We want our own machine for placing surface-mount parts on circuit boards. We'd sell it to line builders, who set it between their printers and ovens for contract electronics makers. Those customers run big boards in small batches and change jobs several times a day, so flexibility comes before speed. I won't fix an hourly rate, but work out one we can honestly quote. Mid-priced, about 80 machines a year.

Boards run from 60 mm square to 550 x 500 mm and weigh up to 3 kg. They arrive at a height of 900 mm, with 14-pin SMEMA handshakes to both neighbours. They have 5 mm free of parts along each edge, and may already carry 35 mm parts underneath, 15 mm or more in from the edges. Parts to place run from 1.6 x 0.8 mm chips up to 50 mm square, 22 mm tall and 50 g. Small chips must land within 0.04 mm in a hall at 15 to 30 °C. I want room for 100 different 8 mm tapes, half of them equipped at delivery. The next job's 50 tapes must be prepared away from the machine and swapped in within ten minutes.

It gets 1.6 m along the line, 2.2 m of depth and a floor that takes 2.1 t. Supply is 400 V three-phase, 2.2 kVA on average, and air at 0.5 MPa. Nobody should be able to reach moving parts (ISO 13857), and opening it must stop it. We're a sheet-metal and machining shop that builds production machines. Special tooling has to be cheap, unless it makes thousands of pieces a year, and we can't keep fitters scraping and shimming for weeks.

# The design

**Where a hundred tapes can stand**

An 8 mm tape feeder needs about 12 mm of width. One row of 100 takes 1,200 mm. With the head's width and a frame on each side, that comes to some 1.8 m, which is over the 1.6 m limit. So I use two facing banks of 56 slots, with the board between them.

The board stays still and the head travels. Moving the board under a fixed head would shake 3 kg of board, and every unsoldered part on it, at each placement.

The pick lines lie 960 mm apart, so Y gets 1,000 mm of stroke. In X the outermost pocket is 332 mm from the middle and the outermost nozzle 42 mm from the head's middle. That needs 748 mm, and X gets 800. Every nozzle then covers 716 mm along the line, enough for the whole board, both banks, the nozzle changer and the upward camera.

**A gantry that stays square**

I estimate 50 kg for the beam and head, and about as much again for the inertia of screws and rotors. If only one end of the beam were driven at 12 m/s², 600 N at 0.6 m would twist it on its four blocks, with about 1.1 kN on each. The two blocks on a rail stand 163 mm apart, so any give between them would grow 6.7 times across the 1,090 mm between rails. So both ends have a 1 kW servomotor and a ball screw. At rated torque each pushes with 2π x 3.2 / 0.030 x 0.9 = 603 N, which gives the 12 m/s².

Linear motors would be quicker but cost too much here, and a belt is too elastic. A 30 mm lead gives 1.5 m/s at 3,000 rpm. With a root of about 22 mm and 1.03 m free, the 25 mm screw first whirls near 3,900 rpm (15.4 x d/4 x 5,120 / L²). A 20 mm screw would whirl at about 3,000, its working speed. X is shorter, so a 20 mm screw and a 750 W motor serve.

Magnetic scales close the loop on both axes. The beam is an aluminium extrusion with three cells, and a recess that takes the X screw between its two rails. A 10 kg head at mid-span bends it about 2 µm. One rail of each pair lies against dowels and its partner is set parallel by running the blocks along, so nothing is scraped.

**Eight nozzles at the feeders' pitch**

A trip from board to feeders and back costs about 0.8 s, however many parts it carries. One nozzle would manage some 3,000 parts an hour. Eight at 12 mm pitch can pick from eight neighbouring slots at once.

Each nozzle has its own 20 W Z motor and 10 W turning motor, so parts of different heights can be mixed. The motors are 20 mm square and don't fit at 12 mm pitch. They stand alternately before and behind the spindles, at 24 mm in each row.

A coil spring is there to lift the spindle if power fails. It gives 1.4 N at the top, against about 1.2 N for an estimated 70 g of spindle and a 50 g part. The cup nozzle's 6 mm bore holds 2.3 N at 80 kPa. A 50 g part 22 mm tall tips off its 7 mm rim at (2.3 - 0.5) x 3.5 / (0.05 x 11), or about 11 m/s² sideways, so heavy parts travel at 6 m/s² an axis. On both at once, 8.5 m/s², they slide if friction is below 0.05 x 8.5 / 1.8 = 0.24, which must be measured.

**Measuring parts on the way**

Stopping each part over a fixed camera costs time. A laser frame round the nozzle row measures parts in flight, and a 24 mm lift sets its light sheet to the part's height. Its opening is 78 mm across. A 50 mm square part is 71 mm over its corners, so on one of the four middle nozzles it can turn inside. The upward camera, with a 54 mm field, takes parts whose leads matter.

**Holding a board that is full underneath**

A shaft joining the belt pulleys of both rails would run 17 mm under the board, where 35 mm parts hang. So each of the six edge belts has its own stepper. Two lead screws, linked by a toothed belt, move the rear rail from 50 to 560 mm.

A 6.35 mm steel table rises 45 mm with magnetic support pins and lifts two clamp bars through urethane pads, which pinch the board's edges under fixed lips. The table weighs about 16 kg. With board and pads it needs some 250 N, and its screw gives 440.

**Feeders and the set that rolls away**

At 56 a machine we need 4,480 feeders a year, the only place where casting dies and injection moulds pay. The frame is die-cast aluminium with 1° of draft on its ribs; cover, film box and grip are moulded ABS. The feeder is 11.7 mm wide, with an 8.4 mm tape way. A 36-tooth sprocket on a 0.1 N m geared motor pulls with 4.4 N.

Reels are 14.4 mm wide, more than a slot, so the trolley carries them in two tiers at 24 mm. Bank, feeders, reels and tape cutter roll out together. Ears on the bank slide onto pinned dock plates and are clamped by four M8 screws.

The cutter's edge is a shallow V. It shears about 10 mm² of 0.8 mm paper at a time, or 300 N at 30 MPa, within the 490 N of its twin 25 mm cylinder. Paper of 1.1 mm, which EIA-481 allows, needs (1.1 / 0.8)² x 300 = 567 N and so a larger cylinder.

**Making eighty a year**

The base is one sand casting in iron, with three cores, 16 mm ribs and raised pads, so only seats are milled. A welded frame would need stress relief and damps less. I estimate 1.2 t for the casting, which the floor allows and which keeps the frame steady under the gantry.

Drive housings, stands and most of the head's structure are milled aluminium. Nozzles are turned and hardened. The steel covers are 1.9 mm sheet, laser-cut and bent, with no tools of their own. The head cover is sintered nylon, since 80 a year don't pay for a mould. Guides, screws, motors, valves and drives are bought.

**Leads, assembly and service**

One drag chain runs beside the right Y rail and a second loops above the beam. Both carry leads and the head's air tube. The head's drive rides on the head. The other drives and the supplies stand on racks in the side bays, with plug-in terminals.

Assembly goes upward: base, table, conveyor, stations, Y rails, beam, screws, head, racks, covers, banks, feeders, roof, hoods and guards. The head is built on a bench. It comes off with four M6 screws and returns to two pins.

Stop buttons, hood switches and the trolley switch act on a two-channel relay. It brakes the gantry, vents the cutters and then cuts the power to drives and feeders.

**Does it meet the brief?**

- Board size: transport and reach are met, 50 mm wide up to 650 x 560, within reach of every nozzle. Clamping the shortest boards isn't shown, since at the stopper a 60 mm board lies beyond the pads that lift the clamp bars. These tip and press it with some 5 N an edge instead of 24, so each needs a third pad near the stopper.
- Board weight: lifting is met, as worked out above. Stopping a 3 kg board against the stopper is to be tested.
- Edge strip: the reach is met. The lips end 5 mm in. Underneath, the belts' ledges take 4 mm, and bars of 1.9 mm sheet would reach 6 mm in. The clamp bars are therefore 0.76 mm thick and run under screw heads 1 mm from the ledges, which keeps them within 4 + 1 = 5 mm. Whether such thin bars stay straight is to be tested.
- Parts underneath: met, 42 mm over the lowered pins. Sensors take up the first 13 mm from the front edge.
- Line interface: height and handshake are met, with 900 mm and two 14-pin sockets. Hand-over of the shortest boards is missed. The exit belt's last support lies 40 mm inside the right cover, so a 60 mm board tips before it reaches the neighbour. The rails have tapped holes for extensions, which such boards need.
- Part range: handling of the largest parts is met by calculation except for sliding, feeding them is missed. Every feeder takes 8 mm tape, so large parts still need wider feeders or a tray. The fine nozzle's face is 1.6 mm across and overhangs a 0.8 mm wide chip by 0.4 mm a side, so picking such chips and placing them close together are to be tested.
- 0.04 mm: to be tested. The beam grows 9 µm per kelvin over 400 mm, so the head's camera must correct from marks on the board. The 139 mm from camera to furthest nozzle grow 48 µm over 15 K, so this offset must be measured again as the hall warms.
- Tapes: met, 112 slots with 56 feeders. The rear bank needs its own trolley, trolley switch and feeder guard before it can be used, and the rear hood then needs gas springs of 130 N instead of 115 to carry that guard.
- Ten-minute swap: to be tested, with a second trolley and bank that the customer loads beforehand. Screws and leads are undone by hand.
- Space: the width is met, 1.44 m over the monitor, which leaves 0.16 m for rail extensions and the shutters of the board openings. The depth is met as delivered, with 1.98 m. A second trolley at the rear makes it 2 x 1.10 = 2.20 m, with nothing left for tolerances, so the reels and the trolley's sides must move inward. Each trolley's sides end only 1 mm in front of its reels, since 20 mm more on each would miss the limit by 40 mm.
- Mass: 1,850 kg estimated of the 2,100 allowed, to be weighed with a second trolley.
- Power: 2.2 kVA estimated, which is the limit, so the gantry must be slowed if a test shows more. Air supply: to be tested with all eight ejectors running.
- Stop on opening: to be tested.
- Reach of hands: missed at the board openings, beside the trolley and at the rear guard. The board openings are 80 mm high, with the head well inside the 850 mm that ISO 13857 asks for. Before release each board opening needs a shutter, outside the rails and any extensions, that is monitored shut while the gantry, the table or the rear rail moves, so the head waits at every change of board. Beside the trolley the side guards end 664 mm above the floor. Below them a gap of 405 - 345 = 60 mm on each side lets an arm in and up, with the head some 380 mm away. Before release the side guards must come down to 100 mm above the floor, which makes that 860 mm. Over the rear guard a 25 mm slot, which also asks for 850 mm, lies some 130 mm from the beam's path, and below the guard 130 mm are open. The guard must reach 20 mm higher, which leaves 11 mm, and down to 100 mm. Over the feeders the hood alone would leave a gap of about 100 mm. A 6 mm polycarbonate guard, screwed to the front hood, comes down to 19 mm above them. A slot of up to 20 mm asks for 120 mm of distance, and the head stays some 270 mm behind the guard. Its ends stand before the trolley's handles, so the hood is opened before the trolley rolls out. An empty slot takes a blank, which is a feeder's frame, bare board, cover, film box and grip without motors. Six come with each further trolley, as 50 tapes leave 56 - 50 = 6 slots empty.
- Rate: about 11,000 an hour when all eight pick together, to be tested. That allows 0.8 s for the trip, 0.2 s for the pick and 0.2 s for each of eight placements, but nothing for changes of board. Picked singly, eight parts take 4.0 s, or 7,200 an hour. The rate to quote must be timed, changes included.
- Price: not costed.

The thinnest margins are the return spring with a 50 g part, which must also overcome the friction of the Z screw and motor and is to be tested, and the Y screws, which run at 77% of their whirling speed.

Three things are still to be worked out and are not yet in the model: the shutters with their guides, drives and monitoring, the rail extensions with their length and belts, and the wider feeders or tray for large parts. The longer side guards, larger rear guard, third clamp pads, larger cutter cylinder and shorter trolley are not in it yet either.

design.py (build123d, millimetres) builds the pieces and their assembly, and ends with product, the parts list, where each made piece names the folder of its shop programs. Part 1 of 6:

FILE: design.py
import functools
import math
from dataclasses import dataclass, replace

from build123d import *

# x runs with the boards from the middle of the feeder bay, y to the rear from the middle of the cabinet.

# ---- Cabinet
LEFT, RIGHT, BAY = -650, 740, 405
HALF_DEPTH, HALF_ROOF = 850, 450
SKIRT, SEAM, SILL, CREASE, TOP = 120, 650, 1060, 1280, 1440
GAP = 2  # each side of a seam
SHEET, BRACKET, PLATE, THIN = 1.9, 3.04, 6.35, 1.21  # 14 and 11 gauge, 1/4 inch, 18 gauge
CORNER = 60
SLOPE, CROWN_SLOPE, CROWN_RADIUS = 32, 11, 500
HOOD_RIGHT, LIP = 410, 1030
WINDOW_X, WINDOW_SILL, WINDOW_BACK, PANE = (-550, 359), 1160, -560, 4
HANDLE_X, HANDLE_Z, HANDLE_SPAN = -126, 1141, 150
HINGE_GAP, HINGE_X, HOOD_OPENS = 10, (-560, 375), 55
STRUT_FOOT, STRUT_HEAD, STRUT_INSET, STRUT_EYE = (-812, 1090), (-625, 1362), 35, 22
MONITOR_AT, MONITOR_SIZE, SCREEN_SIZE, MONITOR_SHEET = (603, -868, 1293), (360, 276), (310, 234), 2.66
TOWER_AT, TOWER_TOP = (555, -395), 1895
BUTTON_Z, BUTTON_X, STOP_X = 1093, (464, 514, 564), 638
PORT_X, PORT_Z, ISOLATOR_AT = 448, (923, 888, 809, 725, 669), (660, 707)
BLANK_X, BLANK_Z = (526, 716), (879, 1018)

# ---- Base
BASE_X, BASE_END, BASE_UNDER, BAY_FLOOR, BED, SEAT = (-632, 722), 800, 130, 150, 700, 1000
LEG_FACE, BED_FACE, FRAME_FACE, PAD = 412, 430, 525, 4
RIBS, RIB, WEB = (-480, -160, 160, 480), 16, 438
DRAIN_D, DRAINS = 6.6, [(x, y) for x in (-305, 305) for y in (-260, 260)]
CABLE_WAY = (584, 630)  # x and z of the way through the ribs
FEET = [(x, y) for x in (-577, 665) for y in (-735, 735)]

# ---- Gantry; the beam and the head are drawn about the middle of the nozzle row
X_STROKE, Y_STROKE, HEAD_X, BEAM_Y = 800, 1000, 32, -100
Y_RAIL_X, Y_RAIL_START, Y_RAIL_HOLES, Y_SCREW_X, Y_BLOCKS, Y_NUT = 545, -480, 21, 600, (72, 235), 20
SADDLE_Z, SADDLE_Y, SADDLE_WIDTH = (1040, 1055), (4, 277), 50
BEAM_HALF, BEAM_FACE, BEAM_FLOOR, BEAM_BACK, BEAM_TOP, RECESS = 570, 110, 170, 210, 1205, 88
X_AXIS_Z, X_RAIL_SPACING, X_RAIL_HOLES, X_BLOCK, X_NUT = 1130, 120, 18, 72, 35
RAIL_PITCH, AXIS_HEIGHT, LEAD, NUT_LENGTH, BUFFER, RETAINER = 60, 45, 30, 70, 20, 6
HOUSING_WALL, HOUSING_GAP, HOUSING_END, HOUSING_WIDTH = 30, 88, 104, 84
NIP, LIMIT_MARGIN = 0.2, 6  # the bearing pair stands proud of its housing, and a limit sensor trips before the buffer
CHAIN_Y, CHAIN_TOP, CHAIN_D, Y_CHAIN_X = 128, 1385, 34, 662
CHAIN_SEAT, Y_CHAIN_SPARE = (60, 110), 30  # the X chain's end on the head, and the straight that the Y chain keeps at the front end of the stroke

# ---- Head
NOZZLES, PITCH, Z_STROKE, Z_LEAD, LIFT_STROKE, LIFT_LEAD = 8, 12, 65, 10, 24, 2
TIP, HOLDER_Z, LATCH_Z, COLLAR_Z = 955, 964, 968, 984  # a 25 mm part on the nozzle clears another on the board by 2
SPINE_Z, FLANGE_Z, PULLEY_Z = 990, (1030, 1036), (1037, 1045)
ROW, ROD_ROW = 22, 37  # motors and guide rods stand in turn before and behind the spindles
SPRING_Z, SLIDER_Z, DECK_Z = (1046, 1136), (1140, 1148), (1162, 1172)
PLATE_Y, CARRIAGE_Y, PLATE_HALF, PLATE_Z = (64, 76), (76, 86), 110, (975, 1226)
LASER_Z, BRIDGE_Z, LIFT_RAIL_X, LIFT_RAIL_Z, LIFT_BLOCK_Z, LIFT_AT = (932, 949), (975, 987), 64, (985, 1085), 1052, (90, 33)
CAMERA_X, CAMERA_Z = -97, (956, 1058)
COVER_HALF, COVER_Y, COVER_TOP = 80, (-62, 76), 1274

# ---- Conveyor and support table
TRANSFER, BOARD_EDGE, WIDTH, WIDTH_RANGE = 900, -300, 330, (50, 560)
RAIL_Z, RAIL_THICK, PULLEY_D, BELT = (861, 903), 12, 32, 1
SHAFT_Z = TRANSFER - BELT - PULLEY_D / 2
ZONES = {"entry": (-382, -625), "centre": (345, -345), "exit": (700, 382)}  # x of the driven pulley and of the idler
STAND_X, STAND_Y, WIDTH_SCREW_Z, WIDTH_LEAD = 420, (BOARD_EDGE, 310), 780, 3
TABLE_Y, TABLE_Z, TABLE_SIZE, TABLE_STROKE, TABLE_LEAD, POSTS = -20, 790, (600, 556), 45, 2, (230, 200)
CLAMP_STROKE, THINNEST, CLAMP_HALF, CLAMP_Y, CLAMP_GUIDES = 5, 0.3, 285, 4.1, [(-130, 880), (130, 880)]
LIP_REACH, CLAMP_BAR, CLAMP_FOOT, PAD_HEIGHT = 5, 0.76, 190, 10  # lips and clamp bars keep to the 5 mm edge that is free of parts
STATION_Y, STATION_Z, CHANGER_X, REJECT_X, UP_CAMERA_X = -372, 872, 110, 282, -130

# ---- Feeder bank, feeders and trolley, drawn at the front
SLOTS, PICK_Y, TAPE_Z, NOSE_Y = 56, -480, 893, -447
SLOT_X = [(k - (SLOTS - 1) / 2) * PITCH for k in range(SLOTS)]
BANK_HALF, BANK_Z, BANK_BACK, PIN_Z, CHEEK_Z = 339, (762, 784), -660, (800, 865), (560, 862)
FEEDER_HALF, SPROCKET_TEETH, TAPE_X = 11.7 / 2, 36, (-3.6, 4.4)
REEL_D, REEL_AT = 178, {"upper": (-880, 435), "lower": (-1010, 265)}
TROLLEY_FRONT, RUNNER_X, RUNNER_Z, CROSS_Y = -1100, 244, (42, 132), (-1075, -467)
BIN_HALF, BIN_Z, BIN_Y, FUNNEL_Y = 200, (31, 126), (-1062, -520), (-740, -530)

UP, DOWN, FORE, AFT, WEST, EAST = (0, 0, 1), (0, 0, -1), (0, -1, 0), (0, 1, 0), (-1, 0, 0), (1, 0, 0)
CUT, BOTH, HERE, TURNED = Mode.SUBTRACT, (-1, 1), Location(), Rot(0, 0, 180)
ALU, STEEL, PANEL, STAINLESS, TURNING = "aluminium 6061-T6", "mild steel S235", "steel DC01", "stainless steel 303", "free-cutting steel 11SMnPb30"
HARDENABLE = "stainless steel 420"
PALE, GREY, LIGHT, DARK, BLACK, ZINC = "#d6d6d6 paint", "#6c6c6e paint", "#bebec0 paint", "black anodised aluminium", "black plastic", "zinc steel"

# Metric screws: pitch, clearance hole, head, counterbore, key
METRIC = {2: (0.4, 2.4, 3.8, 4.4, 1.5), 2.5: (0.45, 2.9, 4.5, 5.5, 2), 3: (0.5, 3.4, 5.5, 6.5, 2.5), 4: (0.7, 4.5, 7, 8, 3), 5: (0.8, 5.5, 8.5, 10, 4),
          6: (1, 6.6, 10, 11, 5), 8: (1.25, 9, 13, 15, 6), 10: (1.5, 11, 16, 18, 8)}
BUTTON_HEADS = {3: (5.7, 1.65, 2), 4: (7.6, 2.2, 2.5), 5: (9.5, 2.75, 3), 6: (10.5, 3.3, 4)}  # across, high, key
CLINCH_HOLE = 5.4  # for M4 nuts
DOWEL_HOLE, DOWEL_SLIP, PIN_HOLE, PIN_SLIP = 3.98, 4.02, 5.98, 6.02  # reamed: pressed and sliding, for 4 mm dowels and 6 mm locating pins


# ======== Features. Each acts on the BuildPart that is open. Across X a place is (y, z), across Y (x, z), across Z (x, y).
def point(axis, w, u, v):
    return Vector({"X": (w, u, v), "Y": (u, w, v), "Z": (u, v, w)}[axis])


def about(half, middle=0):
    return middle - half, middle + half


def grid(us, vs):
    return [(u, v) for u in us for v in vs]


def row(count, pitch, middle=0):
    return [middle + (k - (count - 1) / 2) * pitch for k in range(count)]


def rect(u, v, r=0):
    return [(u[0], v[0], r), (u[1], v[0], r), (u[1], v[1], r), (u[0], v[1], r)]


def hexagon(flats):
    return [(flats / math.sqrt(3) * math.cos(k * math.pi / 3), flats / math.sqrt(3) * math.sin(k * math.pi / 3)) for k in range(6)]


def mirrored(half):
    """A whole outline from its half on the +u side."""
    return half + [(-c[0], *c[1:]) for c in half[::-1]]


def outline(axis, at, corners):
    """A sketch through corners (u, v) or (u, v, radius)."""
    spots, runs = [point(axis, at, *c[:2]) for c in corners], []
    for k, (c, p) in enumerate(zip(corners, spots)):
        if len(c) < 3 or not c[2]:
            runs.append([p])
            continue
        a, b = (spots[k - 1] - p).normalized(), (spots[(k + 1) % len(spots)] - p).normalized()
        half = math.acos(a.dot(b)) / 2
        runs.append([p + a * (c[2] / math.tan(half)), p + (a + b).normalized() * (c[2] / math.sin(half) - c[2]), p + b * (c[2] / math.tan(half))])
    edges = []
    for run, following in zip(runs, runs[1:] + runs[:1]):
        if len(run) == 3:
            edges.append(Edge.make_three_point_arc(*run))
        if (following[0] - run[-1]).length > 1e-5:
            edges.append(Edge.make_line(run[-1], following[0]))
    return Face(Wire(edges))


def prism(axis, span, *outlines, mode=Mode.ADD, taper=0, inset=0):
    """Extrudes outlines along the axis, from span[0] to span[1]."""
    way = point(axis, span[1] - span[0], 0, 0).normalized()
    sketches = [s if (s := outline(axis, span[0], corners)).normal_at().dot(way) > 0 else outline(axis, span[0], corners[::-1]) for corners in outlines]
    if inset:
        sketches = [Face(s.outer_wire().offset_2d(-inset, Kind.INTERSECTION)) for s in sketches]
    sketches = [s if s.normal_at().dot(way) > 0 else -s for s in sketches]
    if taper <= 0:
        return extrude(sketches, abs(span[1] - span[0]), dir=way, taper=taper, mode=mode)
    solids = extrude(sketches, abs(span[1] - span[0]), dir=way, mode=Mode.PRIVATE).solids()
    add([s.draft([f for f in s.faces() if abs(f.normal_at().dot(way)) < 0.5], Plane(point(axis, span[0], 0, 0), z_dir=way), taper) for s in solids], mode=mode)


def box(x, y, z, mode=Mode.ADD, r=0):
    prism("Z", z, rect(x, y, r), mode=mode)


def rounds(axis, span, d, centres=((0, 0),), mode=Mode.ADD, end=None):
    """Cylinders along the axis, or cones if they end at another diameter."""
    length, way = abs(span[1] - span[0]), point(axis, span[1] - span[0], 0, 0)
    with Locations(*[Plane(point(axis, span[0], *c), z_dir=way) for c in centres]):
        if end is None:
            Cylinder(d / 2, length, align=(Align.CENTER, Align.CENTER, Align.MIN), mode=mode)
        else:
            Cone(d / 2, end / 2, length, align=(Align.CENTER, Align.CENTER, Align.MIN), mode=mode)


def holes(axis, span, d, centres=((0, 0),), lead=0):
    """Holes from span[0] to span[1], with a lead-in chamfer at the mouth."""
    rounds(axis, span, d, centres, CUT)
    if lead:
        rounds(axis, (span[0], span[0] + math.copysign(lead, span[1] - span[0])), d + 2 * lead, centres, CUT, d)


def turned(*profile, axis="Z", mode=Mode.ADD):
    """Revolves a profile of (diameter, place along the axis)."""
    corners = {"X": [(w, d / 2) for d, w in profile], "Y": [(d / 2, w) for d, w in profile], "Z": [(d / 2, w) for d, w in profile]}[axis]
    revolve(outline("Y" if axis == "Z" else "Z", 0, corners), getattr(Axis, axis), mode=mode)


def strip(line, t, r=None):
    """The section of a bent sheet. The line is one of its faces, the metal lies to its left, and r is the inner radius."""
    near, far = [], []
    for k, c in enumerate(line):
        a, b = Vector(c[:2]) - Vector(line[max(k - 1, 0)][:2]), Vector(line[min(k + 1, len(line) - 1)][:2]) - Vector(c[:2])
        a, b = (a if a.length else b).normalized(), (b if b.length else a).normalized()
        other = Vector(c[:2]) + Vector(-a.Y - b.Y, a.X + b.X) * (t / (1 + a.dot(b)))
        inner, turn = c[2] if len(c) > 2 else r or t, a.cross(b).Z
        radii = (0, 0) if abs(turn) < 1e-9 else (inner + t, inner) if turn > 0 else (inner, inner + t)
        near.append((c[0], c[1], radii[0]))
        far.append((other.X, other.Y, radii[1]))
    return near + far[::-1]


def bent(axis, span, line, t=SHEET, r=None):
    prism(axis, span, strip(line, t, r))


def facing(at, way, x=None):
    """A place whose +z points along way."""
    return Plane(at, x_dir=x, z_dir=way).location


# ======== Pieces, screws and the record of the assembly
PIECES, THREADS, BODIES, JOINS = {}, [], {"frame": []}, []


def piece(name, **words):
    """Lists a piece, with the threads that are drawn on it."""
    def listed(make):
        @functools.cache
        def once():
            THREADS.clear()
            part = make()
            PIECES[name] = {**words, **({"threads": list(THREADS)} if THREADS else {})}
            return part
        once.name = name
        return once
    return listed


def made(name, material, finish, **words):
    return piece(name, folder=name.lower().replace(" ", "_"), material=material, finish=finish, **words)


def bought(name, sold_as, finish, grams=None, **words):
    return piece(name, bought=sold_as, finish=finish, **({"grams": grams} if grams else {}), **words)


def thread(d, pitch, start, end, male=True):
    THREADS.append({"male": male, "d": d, "pitch": pitch, "from": list(Vector(start)), "to": list(Vector(end))})


def tapped(axis, span, d, centres=((0, 0),), pitch=None):
    """Holes that are tapped from end to end."""
    holes(axis, span, d, centres)
    for c in centres:
        thread(d, pitch or METRIC[d][0], point(axis, span[0], *c), point(axis, span[1], *c), male=False)


@functools.cache
def cap_screw(standard, d, length):
    """A socket cap screw (ISO4762) or a button head screw (ISO7380)."""
    @piece(f"{'Screw' if standard == 'ISO4762' else 'Button screw'} M{d}x{length}", bought=f"{standard} M{d}x{length}")
    def make_screw():
        across, high, key = (METRIC[d][2], d, METRIC[d][4]) if standard == "ISO4762" else BUTTON_HEADS[d]
        head = [(across, high)] if standard == "ISO4762" else [(across, 0.15 * high), (0.8 * across, 0.6 * high), (0.45 * across, high)]
        with BuildPart() as p:
            turned((0, -length), (d, -length), (d, 0), (across, 0), *head, (0, high))
            prism("Z", (high, 0.45 * high), hexagon(key), mode=CUT)
        return p.part
    return make_screw


@dataclass(frozen=True)
class Screws:
    """Like screws: their heads bear at the spots, their shanks run along way, and the thread begins after the grip."""
    d: float
    length: float
    grip: float
    way: tuple
    spots: list
    sunk: float = 0
    standard: str = "ISO4762"

    def at(self, *places):
        way = (places[0] * Pos(self.way)).position - places[0].position
        return replace(self, way=tuple(way), spots=[(place * Pos(s)).position for place in places for s in self.spots])

    def bore(self, d, start, end):
        with Locations(*[Plane(Vector(s) + Vector(self.way) * start, z_dir=self.way) for s in self.spots]):
            Cylinder(d / 2, end - start, align=(Align.CENTER, Align.CENTER, Align.MIN), mode=CUT)

    def clear(self):
        self.bore(METRIC[self.d][1], 0, self.grip)
        if self.sunk:
            self.bore(METRIC[self.d][3], -self.sunk, 0)

    def tapped(self, depth=None):
        """Tapped holes: blind, with the drill's run-on, or of the depth given."""
        pitch = METRIC[self.d][0]
        end, core = self.grip + (depth or math.ceil(self.length - self.grip + 1.5 * pitch + 0.2)), round(self.d - pitch + 0.01, 1)
        with BuildPart(mode=Mode.PRIVATE) as hole:
            turned((0, self.grip), (self.d, self.grip), (self.d, end), *([(0, end)] if depth else [(core, end), (core, end + 2 * pitch), (0, end + 2 * pitch)]))
        for s in self.spots:
            thread(self.d, pitch, Vector(s) + Vector(self.way) * self.grip, Vector(s) + Vector(self.way) * end, male=False)
        return [place * hole.part for place in self.places(way=1)]

    def tap(self, depth=None):
        add(self.tapped(depth), mode=CUT)

    def places(self, along=0, way=-1):
        return [facing(Vector(s) + Vector(self.way) * along, Vector(self.way) * way) for s in self.spots]


def screws(d, length, axis, span, centres, sunk=0, standard="ISO4762"):
    """Screws along an axis, whose heads bear at span[0] and whose threads begin at span[1]."""
    return Screws(d, length, abs(span[1] - span[0]), tuple(point(axis, span[1] - span[0], 0, 0).normalized()), [point(axis, span[0], *c) for c in centres], sunk, standard)


def buttons(d, length, axis, span, centres):
    return screws(d, length, axis, span, centres, standard="ISO7380")


def dowels(d, length, axis, span, centres):
    """Dowels along an axis, whose ends are at span[0] and which pass into the next piece at span[1]."""
    return screws(d, length, axis, span, centres)


def locating_pins(axis, face, way, centres):
    """Pins that stand half out of a face; way is +1 or -1, into the piece that they are pressed into."""
    return dowels(6, 20, axis, (face - way * 10, face), centres)


def pressed_for(pins):
    pins.bore(PIN_HOLE, pins.grip, pins.length)


def sliding_on(pins, through):
    pins.bore(PIN_SLIP, pins.grip - through, pins.grip)


class Stage:
    """A part of the machine, drawn once and placed in each of its frames. With a way, it is built aside and brought in whole."""
    counts = {}

    def __init__(self, name, parent=None, frames=None, body=None, way=None, travel=0):
        self.name, self.parent, self.way, self.travel = name, parent, way, travel
        self.frames = frames or (parent.frames if parent else {"": HERE})
        self.body = body or (parent.body if parent else "frame")
        self.steps, self.last = {}, {}

    def only(self, start):
        return Stage(self.name, self, {label: frame for label, frame in self.frames.items() if label.startswith(start)})

    def own(self, label):
        return label if label in self.frames else next(iter(self.frames))

    def steps_of(self, label):
        label = self.own(label)
        if self.parent and not self.way:
            return self.parent.steps_of(label)
        if label not in self.steps:
            self.steps[label] = []
            if self.parent:
                group = f"{label} {self.name}".strip()
                self.parent.steps_of(label).extend([{"group": group, "steps": self.steps[label]}, self.step(["@" + group], label, self.way, self.travel)])
        return self.steps[label]

    def step(self, names, label, way, travel):
        if way is None:
            return {"put": names, "in_place": "threaded"}
        frame = self.frames[label]
        placed = lambda move: [round(v, 4) for v in (frame * Pos(move)).position - frame.position]
        return {"put": names, "path": [placed(move) for move in way]} if isinstance(way, list) else {"put": names, "from": placed(way), "travel": travel}

    def find(self, label, make):
        return self.last.get((self.own(label), make.name)) or self.parent.find(self.own(label), make)

    def put(self, make, *places, way=UP, travel=60, body=None, unit=False, **joins):
        """Copies of a piece, as one step; with no way they are threaded in place. unit: they go in with the step before.
        press=make_x, glue=make_x and so on join them to the last copies of that piece."""
        part, copies = make(), []
        for label, frame in self.frames.items():
            names = []
            for place in places or [HERE]:
                Stage.counts[make.name] = Stage.counts.get(make.name, 0) + 1
                names.append(f"{make.name}-{Stage.counts[make.name]}")
                copies.append(frame * place * part)
            BODIES.setdefault((body or self.body).format(label).strip(), []).extend(names)
            for kind, other in joins.items():
                stage, other = other if isinstance(other, tuple) else (self, other)
                others = stage.find(label, other)
                pairs = zip(names, others) if kind != "weld" and len(names) == len(others) else grid(names, others)
                JOINS.extend([*pair, kind] for pair in pairs)
            self.last[label, make.name] = names
            if unit:
                self.last[label]["put"].extend(names)
            else:
                self.last[label] = self.step(list(names), label, way, travel)
                self.steps_of(label).append(self.last[label])
        return copies

    def fix(self, s, body=None):
        return self.put(cap_screw(s.standard, s.d, s.length), *s.places(), way=-Vector(s.way), travel=s.length + s.sunk + 2, body=body)

    def pin(self, s, into, body=None):
        return self.put({4: make_dowel, 6: make_locating_pin}[s.d], *s.places(way=1), way=-Vector(s.way), travel=s.length + 4, body=body, press=into)


def copy(make, k=1):
    return f"{make.name}-{k}"


def on(body, make, k=1):
    """A copy of a piece, counted within that body."""
    return [name for name in BODIES[body] if name.rpartition("-")[0] == make.name][k - 1]


def ring(bore, outside, width, edge=0.2):
    with BuildPart() as p:
        turned((bore + 2 * edge, 0), (outside - 2 * edge, 0), (outside, edge), (outside, width - edge), (outside - 2 * edge, width), (bore + 2 * edge, width), (bore, width - edge), (bore, edge))
    return p.part


def bearing(name, sold_as, bore, outside, width):
    """The outer and the inner ring of a ball bearing."""
    race = bore + 0.32 * (outside - bore)
    return (bought(f"{name} outer ring", sold_as, "steel")(lambda: ring(race + 0.06, outside, width)),
            bought(f"{name} inner ring", sold_as, "steel")(lambda: ring(bore, race, width)))


def loop(axis, span, a, b, d, t):
    """An endless belt round two like pulleys of diameter d; a and b differ in one coordinate."""
    def stadium(r):
        return rect(*[(min(a[i], b[i]) - r, max(a[i], b[i]) + r) for i in (0, 1)], r)
    with BuildPart() as p:
        prism(axis, span, stadium(d / 2 + t))
        prism(axis, span, stadium(d / 2), mode=CUT)
    return p.part


@bought("Clinch nut", "CLINCH M4", ZINC)
def make_clinch_nut():
    with BuildPart() as p:
        turned((4, -0.9), (CLINCH_HOLE, -0.9), (CLINCH_HOLE, 0), (7.9, 0), (7.9, 2), (4, 2))
    return p.part


def cable_bush(hole, length):
    """Lines a hole that a lead passes; its flange stands on z = 0."""
    def make():
        with BuildPart() as p:
            turned((hole - 2, -length), (hole, -length), (hole, 0), (hole + 4, 0), (hole + 4, 1.5), (hole - 2, 1.5))
        return p.part
    return bought(f"Cable bush {hole}", f"ribbed push-in cable grommet for a {hole} mm hole", BLACK, 1, material="PA6")(make)


def shoulder_screw(d, shoulder, length, head, high, key):
    with BuildPart() as p:
        turned((0, -1.5 * d), (d, -1.5 * d), (d, 0), (shoulder - 0.02, 0), (shoulder - 0.02, length), (head, length), (head, length + high), (0, length + high))
        prism("Z", (length + high, length + 0.35 * high), hexagon(key), mode=CUT)
        thread(d, METRIC[d][0], (0, 0, 0), (0, 0, -1.5 * d))
    return p.part


def parallel_pin(d, length):
    with BuildPart() as p:
        turned((0, 0), (0.8 * d, 0), (d, 0.1 * d), (d, length - 0.1 * d), (0.8 * d, length), (0, length))
    return p.part


make_dowel = bought("Dowel", "ISO2338 4x16", "steel")(lambda: parallel_pin(4, 16))
make_locating_pin = bought("Locating pin", "ISO2338 6x20", "steel")(lambda: parallel_pin(6, 20))


# ======== Profile rail guides. A rail lies along x on z = 0.
@dataclass(frozen=True)
class Guide:
    width: float
    height: float
    screw: float
    screw_length: float
    sunk: float
    pitch: float
    block: tuple  # length, width, height over the rail's seat, clearance under it
    bolt: float
    bolts: tuple  # spacing along and across

    def section(self, play=0):
        w, h = self.width / 2 + play, self.height
        return mirrored([(w, 0), (w, 0.45 * h + play), (w - 0.1 * h, 0.55 * h + play), (w - 0.1 * h, 0.7 * h - play), (w, 0.8 * h - play), (w, h + play)])

    def screws(self, count):
        return screws(self.screw, self.screw_length, "Z", (self.height - self.sunk, 0), grid(row(count, self.pitch), [0]), self.sunk)

    def block_screws(self, length, grip, sunk=0):
        return screws(self.bolt, length, "Z", (self.block[2] + grip, self.block[2]), grid(about(self.bolts[0] / 2), about(self.bolts[1] / 2)), sunk)

    def rail(self, count, length):
        with BuildPart() as p:
            prism("X", about(length / 2), self.section())
            self.screws(count).clear()
        return p.part

    def carriage(self, depth):
        length, width, height, under = self.block
        with BuildPart() as p:
            box(about(0.38 * length), about(width / 2), (under, height))
            box(about(length / 2), about(width / 2 - 0.5), (under, height - 0.5))  # end caps with wipers
            prism("X", about(length / 2), self.section(0.02), mode=CUT)
            self.block_screws(0, 1).tap(depth)
        return p.part


SIZE_25 = Guide(23, 22, 6, 25, 9, RAIL_PITCH, (84, 48, 40, 5.5), 6, (35, 35))
SIZE_15 = Guide(15, 12.5, 4, 16, 5.3, RAIL_PITCH, (57, 34, 24, 4.5), 4, (26, 26))
SIZE_9 = Guide(9, 6.5, 3, 8, 3.5, 20, (40, 20, 10, 2), 3, (16, 15))
WIDTH_RAIL_HOLES, LIFT_RAIL_HOLES = 10, 5
make_y_rail = bought("Y rail", "profile rail size 25, 1260 long", "steel", 4050)(lambda: SIZE_25.rail(Y_RAIL_HOLES, Y_RAIL_HOLES * RAIL_PITCH))
make_x_rail = bought("X rail", "profile rail size 15, 1060 long", "steel", 1320)(lambda: SIZE_15.rail(X_RAIL_HOLES, X_RAIL_HOLES * RAIL_PITCH - 20))
make_width_rail = bought("Width rail", "profile rail size 15, 600 long", "steel", 750)(lambda: SIZE_15.rail(WIDTH_RAIL_HOLES, WIDTH_RAIL_HOLES * RAIL_PITCH))
make_lift_rail = bought("Lift rail", "miniature profile rail size 9, 100 long", "steel", 38)(lambda: SIZE_9.rail(LIFT_RAIL_HOLES, LIFT_RAIL_Z[1] - LIFT_RAIL_Z[0]))
make_block_25 = bought("Guide block 25", "preloaded ball guide block size 25 with wipers", "steel", 510)(lambda: SIZE_25.carriage(10))
make_block_15 = bought("Guide block 15", "preloaded ball guide block size 15 with wipers", "steel", 150)(lambda: SIZE_15.carriage(7.5))
make_block_9 = bought("Guide block 9", "miniature ball guide block size 9", "steel", 26)(lambda: SIZE_9.carriage(4))


# ======== Ball screw drive, the same for X and both sides of Y. It lies along x on z = 0, the motor toward +x.
AXLE, ALONG = [(0, AXIS_HEIGHT)], Pos(0, 0, AXIS_HEIGHT) * Rot(0, 90, 0)
NUT_START = -RETAINER - BUFFER  # the nut's flange against the near buffer
HOUSING_SCREWS = screws(8, 25, "Z", (14, 0), grid((45, 75), about(18)))
RETAINER_SCREWS = screws(4, 10, "X", (-1.5, NIP), grid(about(18), about(18, AXIS_HEIGHT)), sunk=4.5)
SERVO_SCREWS = screws(5, 20, "X", (HOUSING_END + 10, HOUSING_END), grid(about(31.8), about(31.8, AXIS_HEIGHT)))  # 80 flange, 90 bolt circle
NUT_SCREWS = screws(5, 20, "X", (0, -10), grid(about(20), about(20, AXIS_HEIGHT)))
END_SCREWS = screws(8, 25, "Z", (14, 0), grid([-30], about(17)))
END_PINS = locating_pins("Z", 0, -1, grid([-47], about(17)))  # they take a buffer's blow in shear
NUT_BLOCK = Pos(-30, 0, 0)


def end_stand_at(stroke):
    return Pos(NUT_START - NUT_LENGTH - stroke - BUFFER, 0, 0)


@made("Drive housing", ALU, DARK)
def make_drive_housing():
    with BuildPart() as p:
        prism("Y", about(HOUSING_WIDTH / 2), [(NIP, 0), (HOUSING_END, 0), (HOUSING_END, 87), (HOUSING_GAP, 87), (HOUSING_GAP, 14), (HOUSING_WALL, 14), (HOUSING_WALL, 72), (NIP, 72)])
        holes("X", (NIP, 22), 35, AXLE, lead=0.5)  # H7 for the bearing pair, whose outer rings the retainer nips
        holes("X", (0, HOUSING_WALL), 29, AXLE)
        holes("X", (HOUSING_END, HOUSING_END - 4), 70, AXLE, lead=0.5)  # H7 for the motor's pilot
        holes("X", (HOUSING_END, HOUSING_GAP), 56, AXLE)
        HOUSING_SCREWS.clear()
        RETAINER_SCREWS.tap()
        SERVO_SCREWS.tap()
    return p.part


@made("Bearing retainer", ALU, DARK)
def make_bearing_retainer():
    with BuildPart() as p:
        prism("X", (-RETAINER, 0), rect(about(25), about(25, AXIS_HEIGHT), 4))
        holes("X", (-RETAINER, 0), 28, AXLE)
        RETAINER_SCREWS.clear()
    return p.part


@made("End stand", ALU, DARK)
def make_end_stand():
    with BuildPart() as p:
        prism("Y", about(26), [(0, 0), (0, 68), (-20, 68), (-20, 14), (-56, 14), (-56, 0)])
        holes("X", (-20, -6), 28, AXLE, lead=0.5)  # the bearing floats in this seat
        holes("X", (-20, 0), 26, AXLE)
        END_SCREWS.clear()
        sliding_on(END_PINS, END_SCREWS.grip)
    return p.part


def nut_block(section):
    prism("X", about(20), section)
    holes("X", (20, -20), 40, AXLE, lead=0.5)
    holes("X", (-20, 0), 40, AXLE, lead=0.5)
    NUT_SCREWS.at(NUT_BLOCK.inverse()).tap()


Y_LUG = Y_SCREW_X - Y_RAIL_X
Y_NUT_SCREWS = screws(6, 30, "Z", (73, SADDLE_Z[1] - SEAT), grid(about(26), about(8, Y_LUG)))
Y_NUT_PINS = locating_pins("Z", SADDLE_Z[1] - SEAT, -1, grid(about(38), [Y_LUG]))  # 1,790 N at 55 mm from the rail shear each with 1.6 kN
X_NUT_SCREWS = screws(6, 16, "Z", (BEAM_FLOOR - CARRIAGE_Y[1] + 3.5, BEAM_FLOOR - CARRIAGE_Y[1]), grid(about(12), about(20)), sunk=6.5)


@made("Y nut block", ALU, DARK)
def make_y_nut_block():
    with BuildPart() as p:
        nut_block([(-28, 17), (28, 17), (28, SADDLE_Z[1] - SEAT), (Y_LUG + 20, SADDLE_Z[1] - SEAT), (Y_LUG + 20, 73), (-28, 73)])
        prism("Z", (SADDLE_Z[1] - SEAT, 73), mirrored([(20, Y_LUG - 30), (20, Y_LUG - 20, 7), (44, Y_LUG - 20), (44, Y_LUG + 20)]))
        NUT_SCREWS.at(TURNED * NUT_BLOCK.inverse()).tap()  # the same block serves left and right
        Y_NUT_SCREWS.clear()
        sliding_on(Y_NUT_PINS, Y_NUT_SCREWS.grip)
    return p.part


@made("X nut block", ALU, DARK)
def make_x_nut_block():
    with BuildPart() as p:
        nut_block(rect(about(28), (17, BEAM_FLOOR - CARRIAGE_Y[1])))
        X_NUT_SCREWS.tap()
    return p.part


def ball_screw(d, stroke):
    end = end_stand_at(stroke).position.X - 10
    with BuildPart() as p:
        turned((0, end - 8), (11, end - 8), (12, end - 7.5), (12, end), (16, end), (16, end + 6), (d, end + 6), (d, -14), (19.5, -14), (19.5, 0), (15, 0), (15, 40), (12, 40), (12, 55.5), (11, 56), (0, 56))
        thread(15, 1, (0, 0, 22), (0, 0, 40))
    return p.part


def ball_nut(d):
    with BuildPart() as p:
        turned((0, -10), (39.98, -10), (39.98, 1 - NUT_LENGTH), (38, -NUT_LENGTH), (0, -NUT_LENGTH))
        box(about(26), about(26), (-10, 0), r=4)
        holes("Z", (0, -NUT_LENGTH), d + 0.04)
        NUT_SCREWS.at(ALONG.inverse()).clear()
    return p.part


Y_SCREW, X_SCREW = "ground ball screw 25 x 30 with flanged, wiped nut", "ground ball screw 20 x 30 with flanged, wiped nut"
make_y_screw = bought("Y screw", Y_SCREW, "steel", 4200)(lambda: ball_screw(25, Y_STROKE))
make_y_nut = bought("Y nut", Y_SCREW, "steel", 520)(lambda: ball_nut(25))
make_x_screw = bought("X screw", X_SCREW, "steel", 2300)(lambda: ball_screw(20, X_STROKE))
make_x_nut = bought("X nut", X_SCREW, "steel", 600)(lambda: ball_nut(20))
make_thrust_outer, make_thrust_inner = bearing("Thrust bearing", "matched pair of angular-contact ball bearings 7202 DB, 15 x 35 x 22", 15, 35, 22)
make_tail_outer, make_tail_inner = bearing("Tail bearing", "BEARING 6001", 12, 28, 8)
make_buffer = bought("Buffer", "urethane ring buffer 42 x 27 x 20", "#d9a520 plastic", 20, material="TPU")(lambda: ring(27, 42, BUFFER, 1))


@bought("Lock nut", "precision lock nut M15x1", "blackened steel", 28)
def make_lock_nut():
    with BuildPart() as p:
        turned((15, 0), (21, 0), (21, 1), (25, 1), (25, 12), (15, 12))
        box((11, 13), about(2), (1, 12), CUT)
        box((-13, -11), about(2), (1, 12), CUT)
        thread(15, 1, (0, 0, 0), (0, 0, 12), male=False)
    return p.part


COUPLING_AT = Pos(44, 0, 0) * ALONG
COUPLING_SCREWS = screws(4, 16, "X", (-5, 0.75), grid([14.5], (6, 37)), sunk=15)


@bought("Coupling", "clamping disc coupling 40 x 44, bores 12 and 19", "aluminium", 115)
def make_coupling():
    with BuildPart() as p:
        turned((12, 0), (40, 0), (40, 16), (34, 16), (34, 19), (40, 19), (40, 25), (34, 25), (34, 28), (40, 28), (40, 44), (19, 44), (19, 20), (12, 20))
        for hub in ((0, 13), (30, 44)):
            box(about(0.75), (0, 20), hub, CUT)
        COUPLING_SCREWS.clear()
        COUPLING_SCREWS.tap(12)
    return p.part


def octagon(half, corner):
    return mirrored([(half - corner, -half), (half, corner - half), (half, half - corner), (half - corner, half)])


def servo_case(length):
    with BuildPart() as p:
        box(about(40), about(40), (0, 10), r=5)
        prism("Z", (10, length - 30), octagon(40, 25))
        rounds("Z", (length - 30, length), 66)  # encoder
        box((-52, -33), about(12), (length - 50, length - 10), r=2)  # keyed plugs for power and encoder
        turned((0, 0), (69.98, 0), (69.98, -2.5), (69, -3), (0, -3))
        holes("Z", (-3, 30), 19.06)
        holes("Z", (30, length - 40), 44.06)
        SERVO_SCREWS.at((Pos(HOUSING_END, 0, 0) * ALONG).inverse()).clear()
    return p.part


def servo_rotor(length):
    with BuildPart() as p:
        turned((0, -35), (18, -35), (19, -34.5), (19, 30.03), (44, 30.03), (44, length - 40.03), (0, length - 40.03))
    return p.part


Y_SERVO, X_SERVO = "AC servomotor 200 V 1 kW, 3.2 N m, 3000 rpm, 17-bit encoder", "AC servomotor 200 V 750 W, 2.4 N m, 3000 rpm, 17-bit encoder"
make_y_motor = bought("Y motor", Y_SERVO, "black paint", 2500)(lambda: servo_case(150))
make_y_rotor = bought("Y rotor", Y_SERVO, "steel", 950)(lambda: servo_rotor(150))
make_x_motor = bought("X motor", X_SERVO, "black paint", 1900)(lambda: servo_case(130))
make_x_rotor = bought("X rotor", X_SERVO, "steel", 750)(lambda: servo_rotor(130))

# ======== Saddles, beam and carriage
BEAM, HEAD = Pos(0, BEAM_Y, 0), Pos(HEAD_X, BEAM_Y, 0)
Y_DRIVES = {side: Pos(s * Y_SCREW_X, Y_NUT - Y_STROKE / 2 + NUT_START, SEAT) * Rot(0, 0, -90) for side, s in zip(("left", "right"), BOTH)}
X_DRIVE = Pos(X_NUT + X_STROKE / 2 - NUT_START, BEAM_FLOOR, X_AXIS_Z) * Rot(90, 0, 0)
Y_NUT_AT, X_NUT_AT = Pos(NUT_START - Y_STROKE / 2 - BEAM_Y, 0, 0), Pos(NUT_START - X_STROKE / 2 + HEAD_X, 0, 0)
Y_RAILS = [Pos(s * Y_RAIL_X, Y_RAIL_START + Y_RAIL_HOLES * RAIL_PITCH / 2, SEAT) * Rot(0, 0, 90) for s in BOTH]
Y_BLOCKS_AT = [Pos(0, y, SEAT) * Rot(0, 0, 90) for y in Y_BLOCKS]
SADDLES = [Pos(s * Y_RAIL_X, 0, 0) for s in BOTH]
X_RAILS = [Pos(0, BEAM_FACE, z) * Rot(90, 0, 0) for z in about(X_RAIL_SPACING / 2, X_AXIS_Z)]
X_BLOCKS_AT = [Pos(x, 0, 0) * rail for x in about(X_BLOCK) for rail in X_RAILS]
SADDLE_SCREWS = SIZE_25.block_screws(16, 8, sunk=7).at(*Y_BLOCKS_AT)
BEAM_SCREWS = screws(6, 16, "Z", (SADDLE_Z[0] + 7, SADDLE_Z[1]), grid(about(14), (134, 196)), sunk=7)
LUG_SCREWS, LUG_PINS = [s.at(Pos(-Y_LUG, Y_NUT + 30, SEAT) * Rot(0, 0, -90)) for s in (Y_NUT_SCREWS, Y_NUT_PINS)]
BEAM_PINS = locating_pins("Z", SADDLE_Z[1], -1, grid([0], (134, 196)))
HEAD_PINS = locating_pins("Y", CARRIAGE_Y[0], 1, grid(about(86), [1216]))
# The left Y rail and the lower X rail are pushed against a row of dowels; each partner is then set parallel by running the blocks along.
Y_DATUM = dowels(4, 16, "Z", (SEAT + 4, SEAT), grid([SIZE_25.width / 2 + 2 - Y_RAIL_X], row(7, 3 * RAIL_PITCH, Y_RAILS[0].position.Y)))
X_DATUM = dowels(4, 16, "Y", (BEAM_FACE - 3.5, BEAM_FACE), grid(row(6, 3 * RAIL_PITCH), [X_RAILS[0].position.Z - SIZE_15.width / 2 - 2]))
Y_SCALE_X, X_SCALE_Z = 17.5, X_AXIS_Z - X_RAIL_SPACING / 2 + 12
Y_READER_SCREWS = screws(3, 12, "Z", (SADDLE_Z[0] + 7, SADDLE_Z[0]), grid([0], (152, 172)), sunk=8)
Y_READERS = [Pos(s * (Y_RAIL_X + Y_SCALE_X), 0, 0) for s in BOTH]
X_READER_SCREWS = screws(3, 10, "Y", (CARRIAGE_Y[0] + 4, CARRIAGE_Y[1]), grid(about(10), [X_SCALE_Z + 2]), sunk=4)
CARRIAGE_SCREWS = SIZE_15.block_screws(12, 5.5, sunk=4.5).at(*X_BLOCKS_AT)
HEAD_SCREWS = screws(6, 20, "Y", PLATE_Y, grid(about(100), (1104, 1214)))
TRAY_SCREWS = screws(4, 10, "Z", (BEAM_TOP + SHEET, BEAM_TOP), grid((-420, -100, 220, 540), [CHAIN_Y + 32]))
# A limit sensor sees the nut's flange at one end and its block at the other, 50 mm between their far faces.
X_LIMITS = (X_NUT - 50 - X_STROKE / 2 + LIMIT_MARGIN, X_NUT + X_STROKE / 2 - LIMIT_MARGIN)
Y_LIMITS = (Y_NUT - Y_STROKE / 2 + LIMIT_MARGIN, Y_NUT + 50 + Y_STROKE / 2 - LIMIT_MARGIN)
X_SENSORS = [Pos(x, BEAM_FLOOR, X_AXIS_Z) * Rot(90, 0, 0) for x in X_LIMITS]
Y_SENSORS = [Pos(-Y_SCREW_X, y, SEAT) for y in Y_LIMITS]
X_LEADS = [x + s * 21 for s, x in zip(BOTH, X_LIMITS)]  # the limit sensors' leads go into the beam's rear cell
SENSOR_SCREWS = screws(3, 16, "Z", (10, 0), grid(about(6), [0]))
ARM_SCREWS = screws(5, 12, "Y", (CARRIAGE_Y[1] + BRACKET, CARRIAGE_Y[1]), grid(about(25), [1221]))


@made("Saddle", ALU, DARK)
def make_saddle():
    with BuildPart() as p:
        box(about(SADDLE_WIDTH / 2), SADDLE_Y, SADDLE_Z, r=3)
        for s in (SADDLE_SCREWS, BEAM_SCREWS, Y_READER_SCREWS.at(*[Pos(x, 0, 0) for x in about(Y_SCALE_X)])):
            s.clear()
        LUG_SCREWS.tap(SADDLE_Z[1] - SADDLE_Z[0])
        pressed_for(LUG_PINS)
        pressed_for(BEAM_PINS)
    return p.part


def beam_section(face=BEAM_FACE, floor=BEAM_FLOOR):
    """The extrusion's outline and its three cells."""
    low, high = about(RECESS / 2, X_AXIS_Z)
    return ([(face, SADDLE_Z[1]), (BEAM_BACK, SADDLE_Z[1]), (BEAM_BACK, BEAM_TOP), (face, BEAM_TOP), (face, high), (floor, high), (floor, low), (face, low)],
            [rect((BEAM_FLOOR + 13, BEAM_BACK - 7), (SADDLE_Z[1] + 14, BEAM_TOP - 13), 4), rect((BEAM_FACE + 16, BEAM_FLOOR + 4), (SADDLE_Z[1] + 14, low - 7), 4),
             rect((BEAM_FACE + 16, BEAM_FLOOR + 4), (high + 7, BEAM_TOP - 14), 4)])


@made("Beam", ALU, DARK)
def make_beam():
    outer, cells = beam_section()
    with BuildPart() as p:
        prism("X", about(BEAM_HALF), outer)
        prism("X", about(BEAM_HALF), *cells, mode=CUT)
        for s in (SIZE_15.screws(X_RAIL_HOLES).at(*X_RAILS), SENSOR_SCREWS.at(*X_SENSORS)):
            s.tap()
        for s in (BEAM_SCREWS.at(*SADDLES), TRAY_SCREWS):
            s.tap(14)
        for s in (HOUSING_SCREWS.at(X_DRIVE), END_SCREWS.at(X_DRIVE * end_stand_at(X_STROKE))):
            s.tap(13)
        pressed_for(END_PINS.at(X_DRIVE * end_stand_at(X_STROKE)))
        sliding_on(BEAM_PINS.at(*SADDLES), 14)
        X_DATUM.bore(DOWEL_HOLE, X_DATUM.grip, X_DATUM.length)
        holes("Y", (BEAM_FLOOR, BEAM_FLOOR + 13), 8, grid(X_LEADS, [X_AXIS_Z]))
    return p.part


@made("Carriage", ALU, DARK)
def make_carriage():
    with BuildPart() as p:
        prism("Y", CARRIAGE_Y, [(-PLATE_HALF, 1048, 5), (PLATE_HALF, 1048, 5), (PLATE_HALF, 1236, 5), (-142, 1236, 5), (-142, 1182, 5), (-PLATE_HALF, 1182, 7)])
        for s in (CARRIAGE_SCREWS, X_NUT_SCREWS.at(Pos(-HEAD_X, 0, 0) * X_DRIVE * X_NUT_AT * NUT_BLOCK), X_READER_SCREWS):
            s.clear()
        for s in (HEAD_SCREWS, ARM_SCREWS):
            s.tap(CARRIAGE_Y[1] - CARRIAGE_Y[0])
        pressed_for(HEAD_PINS)
    return p.part


def scale_strip(length):
    with BuildPart() as p:
        box(about(length / 2), about(4), (0, 1.5))
    return p.part


make_y_scale = bought("Y scale", "self-adhesive magnetic scale 8 x 1.5, 1080 long", BLACK, 55)(lambda: scale_strip(Y_STROKE + 80))
make_x_scale = bought("X scale", "self-adhesive magnetic scale 8 x 1.5, 880 long", BLACK, 45)(lambda: scale_strip(X_STROKE + 80))


@bought("Y read head", "magnetic linear encoder read head 5 V, 1 um, tall", "#30343a plastic", 35)
def make_y_read_head():
    with BuildPart() as p:
        box(about(5), (144, 180), (SEAT + 2, SADDLE_Z[0]))
        Y_READER_SCREWS.tap(8)
    return p.part


@bought("X read head", "magnetic linear encoder read head 5 V, 1 um", "#30343a plastic", 22)
def make_x_read_head():
    with BuildPart() as p:
        box(about(18), (CARRIAGE_Y[1], BEAM_FACE - 2), (X_SCALE_Z - 3.5, X_SCALE_Z + 8))
        X_READER_SCREWS.tap(7)
    return p.part


def photo_sensor():
    with BuildPart() as p:
        box(about(12), about(6), (0, 10), r=1)
        SENSOR_SCREWS.clear()
    return p.part


make_limit_sensor = bought("Limit sensor", "reflective photo sensor 24 V, 10 mm reach, eye on top, with keyed plug", "#e0a020 plastic", 12)(photo_sensor)
make_board_sensor = bought("Board sensor", "reflective photo sensor 24 V, 20 mm reach, eye in the side, with keyed plug", "#e0a020 plastic", 12)(photo_sensor)


@made("Chain tray", PANEL, "black paint")
def make_chain_tray():
    with BuildPart() as p:
        bent("X", (-500, 690), [(CHAIN_Y - 20, BEAM_TOP), (CHAIN_Y + 56, BEAM_TOP), (CHAIN_Y + 56, BEAM_TOP + 22)])
        TRAY_SCREWS.clear()
    return p.part


@made("Chain arm", PANEL, "black paint")
def make_chain_arm():
    """Carries the moving end of the X chain on its right. At the left end of the stroke the chain's bend stands in the notch beside that seat."""
    half, foot, back, under = 40, 1212, CARRIAGE_Y[1] + BRACKET, CHAIN_TOP - CHAIN_D - BRACKET - 1
    with BuildPart() as p:
        bent("X", (-half, CHAIN_SEAT[1]), [(back, foot), (back, under), (CHAIN_Y + 20, under)], BRACKET)
        prism("Y", (CARRIAGE_Y[1], back), rect((half, CHAIN_SEAT[1] + 10), (foot - 10, under - 15), 6), mode=CUT)
        box((-half - 10, CHAIN_SEAT[0]), (CHAIN_Y - 20, CHAIN_Y + 30), (under, under + BRACKET), CUT, 6)
        ARM_SCREWS.clear()
    return p.part


# ======== Head. One spindle is drawn on x = 0 with its motors behind it; every other one is turned round.
SPINDLE_X = row(NOZZLES, PITCH)
SPINDLES = [Pos(x, 0, 0) * Rot(0, 0, 0 if k % 2 else 180) for k, x in enumerate(SPINDLE_X)]
MOTOR_XY, ROD_XY = [[(x, y if k % 2 else -y) for k, x in enumerate(SPINDLE_X)] for y in (ROW, ROD_ROW)]
SPINDLE_XY = grid(SPINDLE_X, [0])
THETA_SCREWS = screws(2, 10, "Z", FLANGE_Z[::-1], [(-8, ROW - 8), (8, ROW + 8)])
Z_MOTOR_SCREWS = screws(2, 10, "Z", (DECK_Z[0] + 3, DECK_Z[1]), [(-8, ROW - 8), (8, ROW + 8)], sunk=3)
SPINE_SCREWS = screws(5, 16, "Y", (PLATE_Y[1] - 6, PLATE_Y[0]), grid(about(34), (1000, 1024)), sunk=6)
DECK_SCREWS = screws(4, 16, "Y", (PLATE_Y[1] - 5, PLATE_Y[0]), grid((-40, 0, 40), [DECK_Z[0] + 5]), sunk=5)
LIFT_RAILS = [facing((x, PLATE_Y[0], sum(LIFT_RAIL_Z) / 2), FORE, UP) for x in about(LIFT_RAIL_X)]
LIFT_BLOCKS = [facing((x, PLATE_Y[0], LIFT_BLOCK_Z), FORE, UP) for x in about(LIFT_RAIL_X)]
FORK_Y = (PLATE_Y[0] - 16, PLATE_Y[0] - SIZE_9.block[2])
FORK_SCREWS = SIZE_9.block_screws(6, 2.8, sunk=3.2).at(*LIFT_BLOCKS)
LIFT_STOPS = [(LIFT_RAIL_X + 8.5, LIFT_BLOCK_Z + 22), (LIFT_RAIL_X + 8.5, LIFT_BLOCK_Z - 22 - LIFT_STROKE)]
BRIDGE_SCREWS = screws(3, 12, "Y", FORK_Y[::-1], grid(about(69), (955, 968)))
LASER_SCREWS = screws(3, 16, "Z", (LASER_Z[0] + 7, LASER_Z[1]), grid(about(69), about(24)), sunk=7)
EAR_Z, LIFT_DECK_Z = (1070, 1082), (1116, 1126)
EAR_SCREWS = screws(3, 10, "Y", (FORK_Y[1] - 3.2, FORK_Y[0]), grid((61, 71), [1076]), sunk=3.2)
LIFT_DECK_SCREWS = screws(4, 16, "Y", (PLATE_Y[1] - 5, PLATE_Y[0]), grid(about(9, LIFT_AT[0]), [sum(LIFT_DECK_Z) / 2]), sunk=5)
LIFT_MOTOR_SCREWS = screws(2.5, 16, "Z", LIFT_DECK_Z, [(LIFT_AT[0] + s * 10, LIFT_AT[1] + s * 10) for s in BOTH])
CAMERA_SCREWS = screws(4, 60, "Y", (PLATE_Y[1] - 5, 19), grid([CAMERA_X], (1015, 1043)), sunk=5)
MANIFOLD_Y, MANIFOLD_Z = (-60, -44), (1138, DECK_Z[0])
MANIFOLD_SCREWS = screws(3, 16, "Z", DECK_Z[::-1], grid(about(24), [-52]))
VALVE_SCREWS = screws(2, 20, "Y", (MANIFOLD_Y[0] - 16, MANIFOLD_Y[0]), [(0, 1141), (0, 1158)])
VALVES = [Pos(x, 0, 0) for x in SPINDLE_X]
SHELF_Z = (PLATE_Z[1], PLATE_Z[1] + BRACKET)
SHELF_SCREWS = screws(4, 12, "Z", SHELF_Z[::-1], grid((-55, 0, 55), [sum(PLATE_Y) / 2 - 2]))
COVER_SCREWS = screws(3, 50, "Z", (COVER_TOP, SHELF_Z[1]), grid(about(COVER_HALF - 7), (COVER_Y[0] + 7, COVER_Y[1] - 26)))
HEAD_DRIVE_SCREWS = screws(3, 8, "Z", SHELF_Z, grid(about(60), [34]))
VALVE_BOARD_AT, VALVE_BOARD_SIZE, VALVE_BOARD_HOLES = Pos(0, -32, SHELF_Z[1] + 5), (124, 48), grid(about(57), about(19))
LASER_BOARD_AT, LASER_BOARD_SIZE, LASER_BOARD_HOLES = Pos(86, -8, BRIDGE_Z[1] + 5), (48, 56), grid([-17], about(22))
PCB, PILOT, BUSH_FLANGE = 1.6, 1.6, 0.75
SPACER_SCREWS = screws(3, 10, "Z", (PCB, -5), [(0, 0)])
VALVE_LEADS, HEAD_LEAD, TUBE_D, TUBE_Y = [(x + 3, -57) for x in SPINDLE_X], (40, 40), 6, MANIFOLD_Y[0] - 10
SPRING_GUIDE = (6.8, 8)  # a spigot in each end of the return spring


def board_posts(at, spots):
    return [at * Pos(x, y, 0) for x, y in spots]

@made("Head plate", ALU, DARK)
def make_head_plate():
    with BuildPart() as p:
        prism("Y", PLATE_Y, rect(about(PLATE_HALF), PLATE_Z, 6))
        prism("Y", PLATE_Y, rect(about(42), (1048, 1146), 12), mode=CUT)  # lightening window
        for s in (HEAD_SCREWS, SPINE_SCREWS, DECK_SCREWS, LIFT_DECK_SCREWS, CAMERA_SCREWS):
            s.clear()
        SIZE_9.screws(LIFT_RAIL_HOLES).at(*LIFT_RAILS).tap(PLATE_Y[1] - PLATE_Y[0])
        SHELF_SCREWS.tap()
        holes("Y", PLATE_Y, DOWEL_HOLE, LIFT_STOPS)
        sliding_on(HEAD_PINS, PLATE_Y[1] - PLATE_Y[0])
    return p.part


@made("Spindle housing", ALU, DARK)
def make_spindle_housing():
    with BuildPart() as p:
        prism("Z", FLANGE_Z, mirrored([(55, -44, 3), (55, 34, 3), (50, 39, 12), (50, PLATE_Y[0])]))
        box(about(50), about(9), (SPINE_Z, FLANGE_Z[0]))
        box(about(50), (FORK_Y[0] - 2, PLATE_Y[0]), (SPINE_Z, FLANGE_Z[0]))
        holes("Z", (SPINE_Z, FLANGE_Z[1]), 9.5, SPINDLE_XY)
        holes("Z", (SPINE_Z, SPINE_Z + 3), 10.99, SPINDLE_XY, lead=0.2)
        holes("Z", (FLANGE_Z[1], FLANGE_Z[1] - 3), 10.99, SPINDLE_XY, lead=0.2)
        holes("Z", FLANGE_Z, 14, MOTOR_XY, lead=0.3)
        holes("Z", FLANGE_Z[::-1], DOWEL_HOLE, ROD_XY, lead=0.3)
        THETA_SCREWS.at(*SPINDLES).clear()
        SPINE_SCREWS.tap()
    return p.part


@made("Motor deck", ALU, DARK)
def make_motor_deck():
    with BuildPart() as p:
        box(about(56), (MANIFOLD_Y[0], PLATE_Y[0]), DECK_Z, r=3)
        holes("Z", DECK_Z[::-1], 14, MOTOR_XY, lead=0.3)
        holes("Z", DECK_Z, 4.03, ROD_XY, lead=0.3)
        holes("Z", DECK_Z, TUBE_D + 2, SPINDLE_XY)  # vacuum tubes
        Z_MOTOR_SCREWS.at(*SPINDLES).clear()
        MANIFOLD_SCREWS.clear()
        DECK_SCREWS.tap()
    return p.part


@bought("Guide rod", "hardened and ground shaft 4 h6 x 140", "steel")
def make_guide_rod():
    with BuildPart() as p:
        turned((0, FLANGE_Z[0]), (3.4, FLANGE_Z[0]), (4, FLANGE_Z[0] + 0.3), (4, FLANGE_Z[0] + 139.7), (3.4, FLANGE_Z[0] + 140), (0, FLANGE_Z[0] + 140))
    return p.part


@made("Stop sleeve", "stainless steel 304", "stainless steel")
def make_stop_sleeve():
    """The slider's lower stop."""
    with BuildPart() as p:
        rounds("Z", (FLANGE_Z[1], SLIDER_Z[0] - BUSH_FLANGE - Z_STROKE), 6)
        holes("Z", (FLANGE_Z[1], SLIDER_Z[0] - BUSH_FLANGE - Z_STROKE), 4.2)
    return p.part


@bought("Slide bush", "flanged dry plain bush 4 x 5.5 x 6, steel-backed", "bronze", 0.6)
def make_slide_bush():
    with BuildPart() as p:
        turned((4.63, -BUSH_FLANGE), (8, -BUSH_FLANGE), (8, 0), (5.5, 0), (5.5, 5.7 - BUSH_FLANGE), (5.2, 6 - BUSH_FLANGE), (4.03, 6 - BUSH_FLANGE), (4.03, 0.3 - BUSH_FLANGE))
    return p.part


@made("Z slider", "aluminium 7075-T6", "aluminium")
def make_z_slider():
    with BuildPart() as p:
        prism("Z", SLIDER_Z, mirrored([(5.6, -5.6, 5), (5.6, 10, 7), (9, 15, 4), (9, 29, 4), (4.5, ROD_ROW + 4.5, 3)]))
        holes("Z", SLIDER_Z[::-1], 8.97, lead=0.3)
        holes("Z", SLIDER_Z, 5.47, [(0, ROD_ROW)], lead=0.3)
        tapped("Z", SLIDER_Z, 10, [(0, ROW)], pitch=1)  # for the nut's nose, set with thread locker
    return p.part


def small_case(size, length, pilot, shaft, bolts, bolt):
    """A square motor case that stands on z = 0 with its shaft end downward."""
    with BuildPart() as p:
        prism("Z", (0, length), octagon(size / 2, size / 40 + 0.3))
        turned((0, 0), (pilot - 0.02, 0), (pilot - 0.02, 0.3 - PILOT), (pilot - 0.6, -PILOT), (0, -PILOT))
        holes("Z", (-PILOT, length / 5), shaft + 0.04)
        holes("Z", (length / 5, length * 3 / 5), size / 2 + 0.04)
        screws(bolt, 0, "Z", (-1, 0), bolts).tap(2.6 * bolt)
    return p.part


def small_rotor(size, length, shaft, *output):
    """Its rotor; output goes on as (diameter, z) down from the flange."""
    with BuildPart() as p:
        turned((0, length * 3 / 5 - 0.02), (size / 2, length * 3 / 5 - 0.02), (size / 2, length / 5 + 0.02), (shaft, length / 5 + 0.02), *output, (0, output[-1][1]))
    return p.part


def nose_nut(screw, body, nose, length, nose_length):
    with BuildPart() as p:
        turned((screw + 0.03, -nose_length), (nose, -nose_length), (nose, 0), (body, 0), (body, length), (screw + 0.03, length))
        thread(nose, 1, (0, 0, 0), (0, 0, -nose_length))
    return p.part


Z_SERVO = "AC servomotor 48 V 20 W, 0.064 N m, 3000 rpm rated and 6000 at most, with encoder and ball screw 6 x 10 as its shaft"
THETA_SERVO = "AC servomotor 48 V 10 W, 0.032 N m, 3000 rpm, with encoder"
LIFT_SERVO = "AC servomotor 48 V 30 W, 0.095 N m, with encoder, 24 V brake and ball screw 8 x 2 as its shaft"
DIAGONAL = [(-8, -8), (8, 8)]
make_z_motor = bought("Z motor", Z_SERVO, "black paint", 75)(lambda: small_case(20, 50, 14, 6, DIAGONAL, 2))
make_z_screw = bought("Z screw", Z_SERVO, "steel", 38)(lambda: small_rotor(20, 50, 6, (6, SLIDER_Z[0] - Z_STROKE - 6 - DECK_Z[1])))
make_z_nut = bought("Z nut", Z_SERVO, "steel", 20)(lambda: nose_nut(6, 13, 10, DECK_Z[1] - PILOT - SLIDER_Z[1], SLIDER_Z[1] - SLIDER_Z[0]))
make_theta_motor = bought("Theta motor", THETA_SERVO, "black paint", 55)(lambda: small_case(20, 36, 14, 4, [(8, -8), (-8, 8)], 2))
make_theta_rotor = bought("Theta rotor", THETA_SERVO, "steel", 12)(lambda: small_rotor(20, 36, 4, (4, FLANGE_Z[0] - PULLEY_Z[1])))
make_lift_motor = bought("Lift motor", LIFT_SERVO, "black paint", 190)(lambda: small_case(25, 76, 18, 8, [(-10, -10), (10, 10)], 2.5))
make_lift_screw = bought("Lift screw", LIFT_SERVO, "steel", 60)(lambda: small_rotor(25, 76, 8, (8, EAR_Z[0] - LIFT_STROKE - 2 - LIFT_DECK_Z[1])))
make_lift_nut = bought("Lift nut", LIFT_SERVO, "steel", 20)(lambda: nose_nut(8, 16, 12, 14, 10))
make_spline_outer, make_spline_inner = bearing("Spline bearing", "miniature ball bearing MR117 ZZ, 7 x 11 x 3", 7, 11, 3)
THETA_PULLEY_D = 9.4
make_spline_pulley = bought("Spline pulley", "press-on toothed pulley 1 mm pitch, 30 teeth, bore 7 R7", "aluminium", 1)(lambda: ring(7, THETA_PULLEY_D, PULLEY_Z[1] - FLANGE_Z[1]))
make_theta_belt = bought("Theta belt", "toothed belt 1 mm pitch, 74 teeth, 5 wide", "black rubber", 1, material="rubber")(lambda: loop("Z", (PULLEY_Z[0] + 2, PULLEY_Z[1] - 1), (0, 0), (0, ROW), THETA_PULLEY_D, 0.7))
SPLINE, SWIVEL = "hollow ball spline 4 mm with rotary nut", "sealed vacuum swivel M4 with thrust bearings and barb for 6 mm tube"
SHAFT_ENDS = (COLLAR_Z - 7, SPRING_Z[1] + 4)
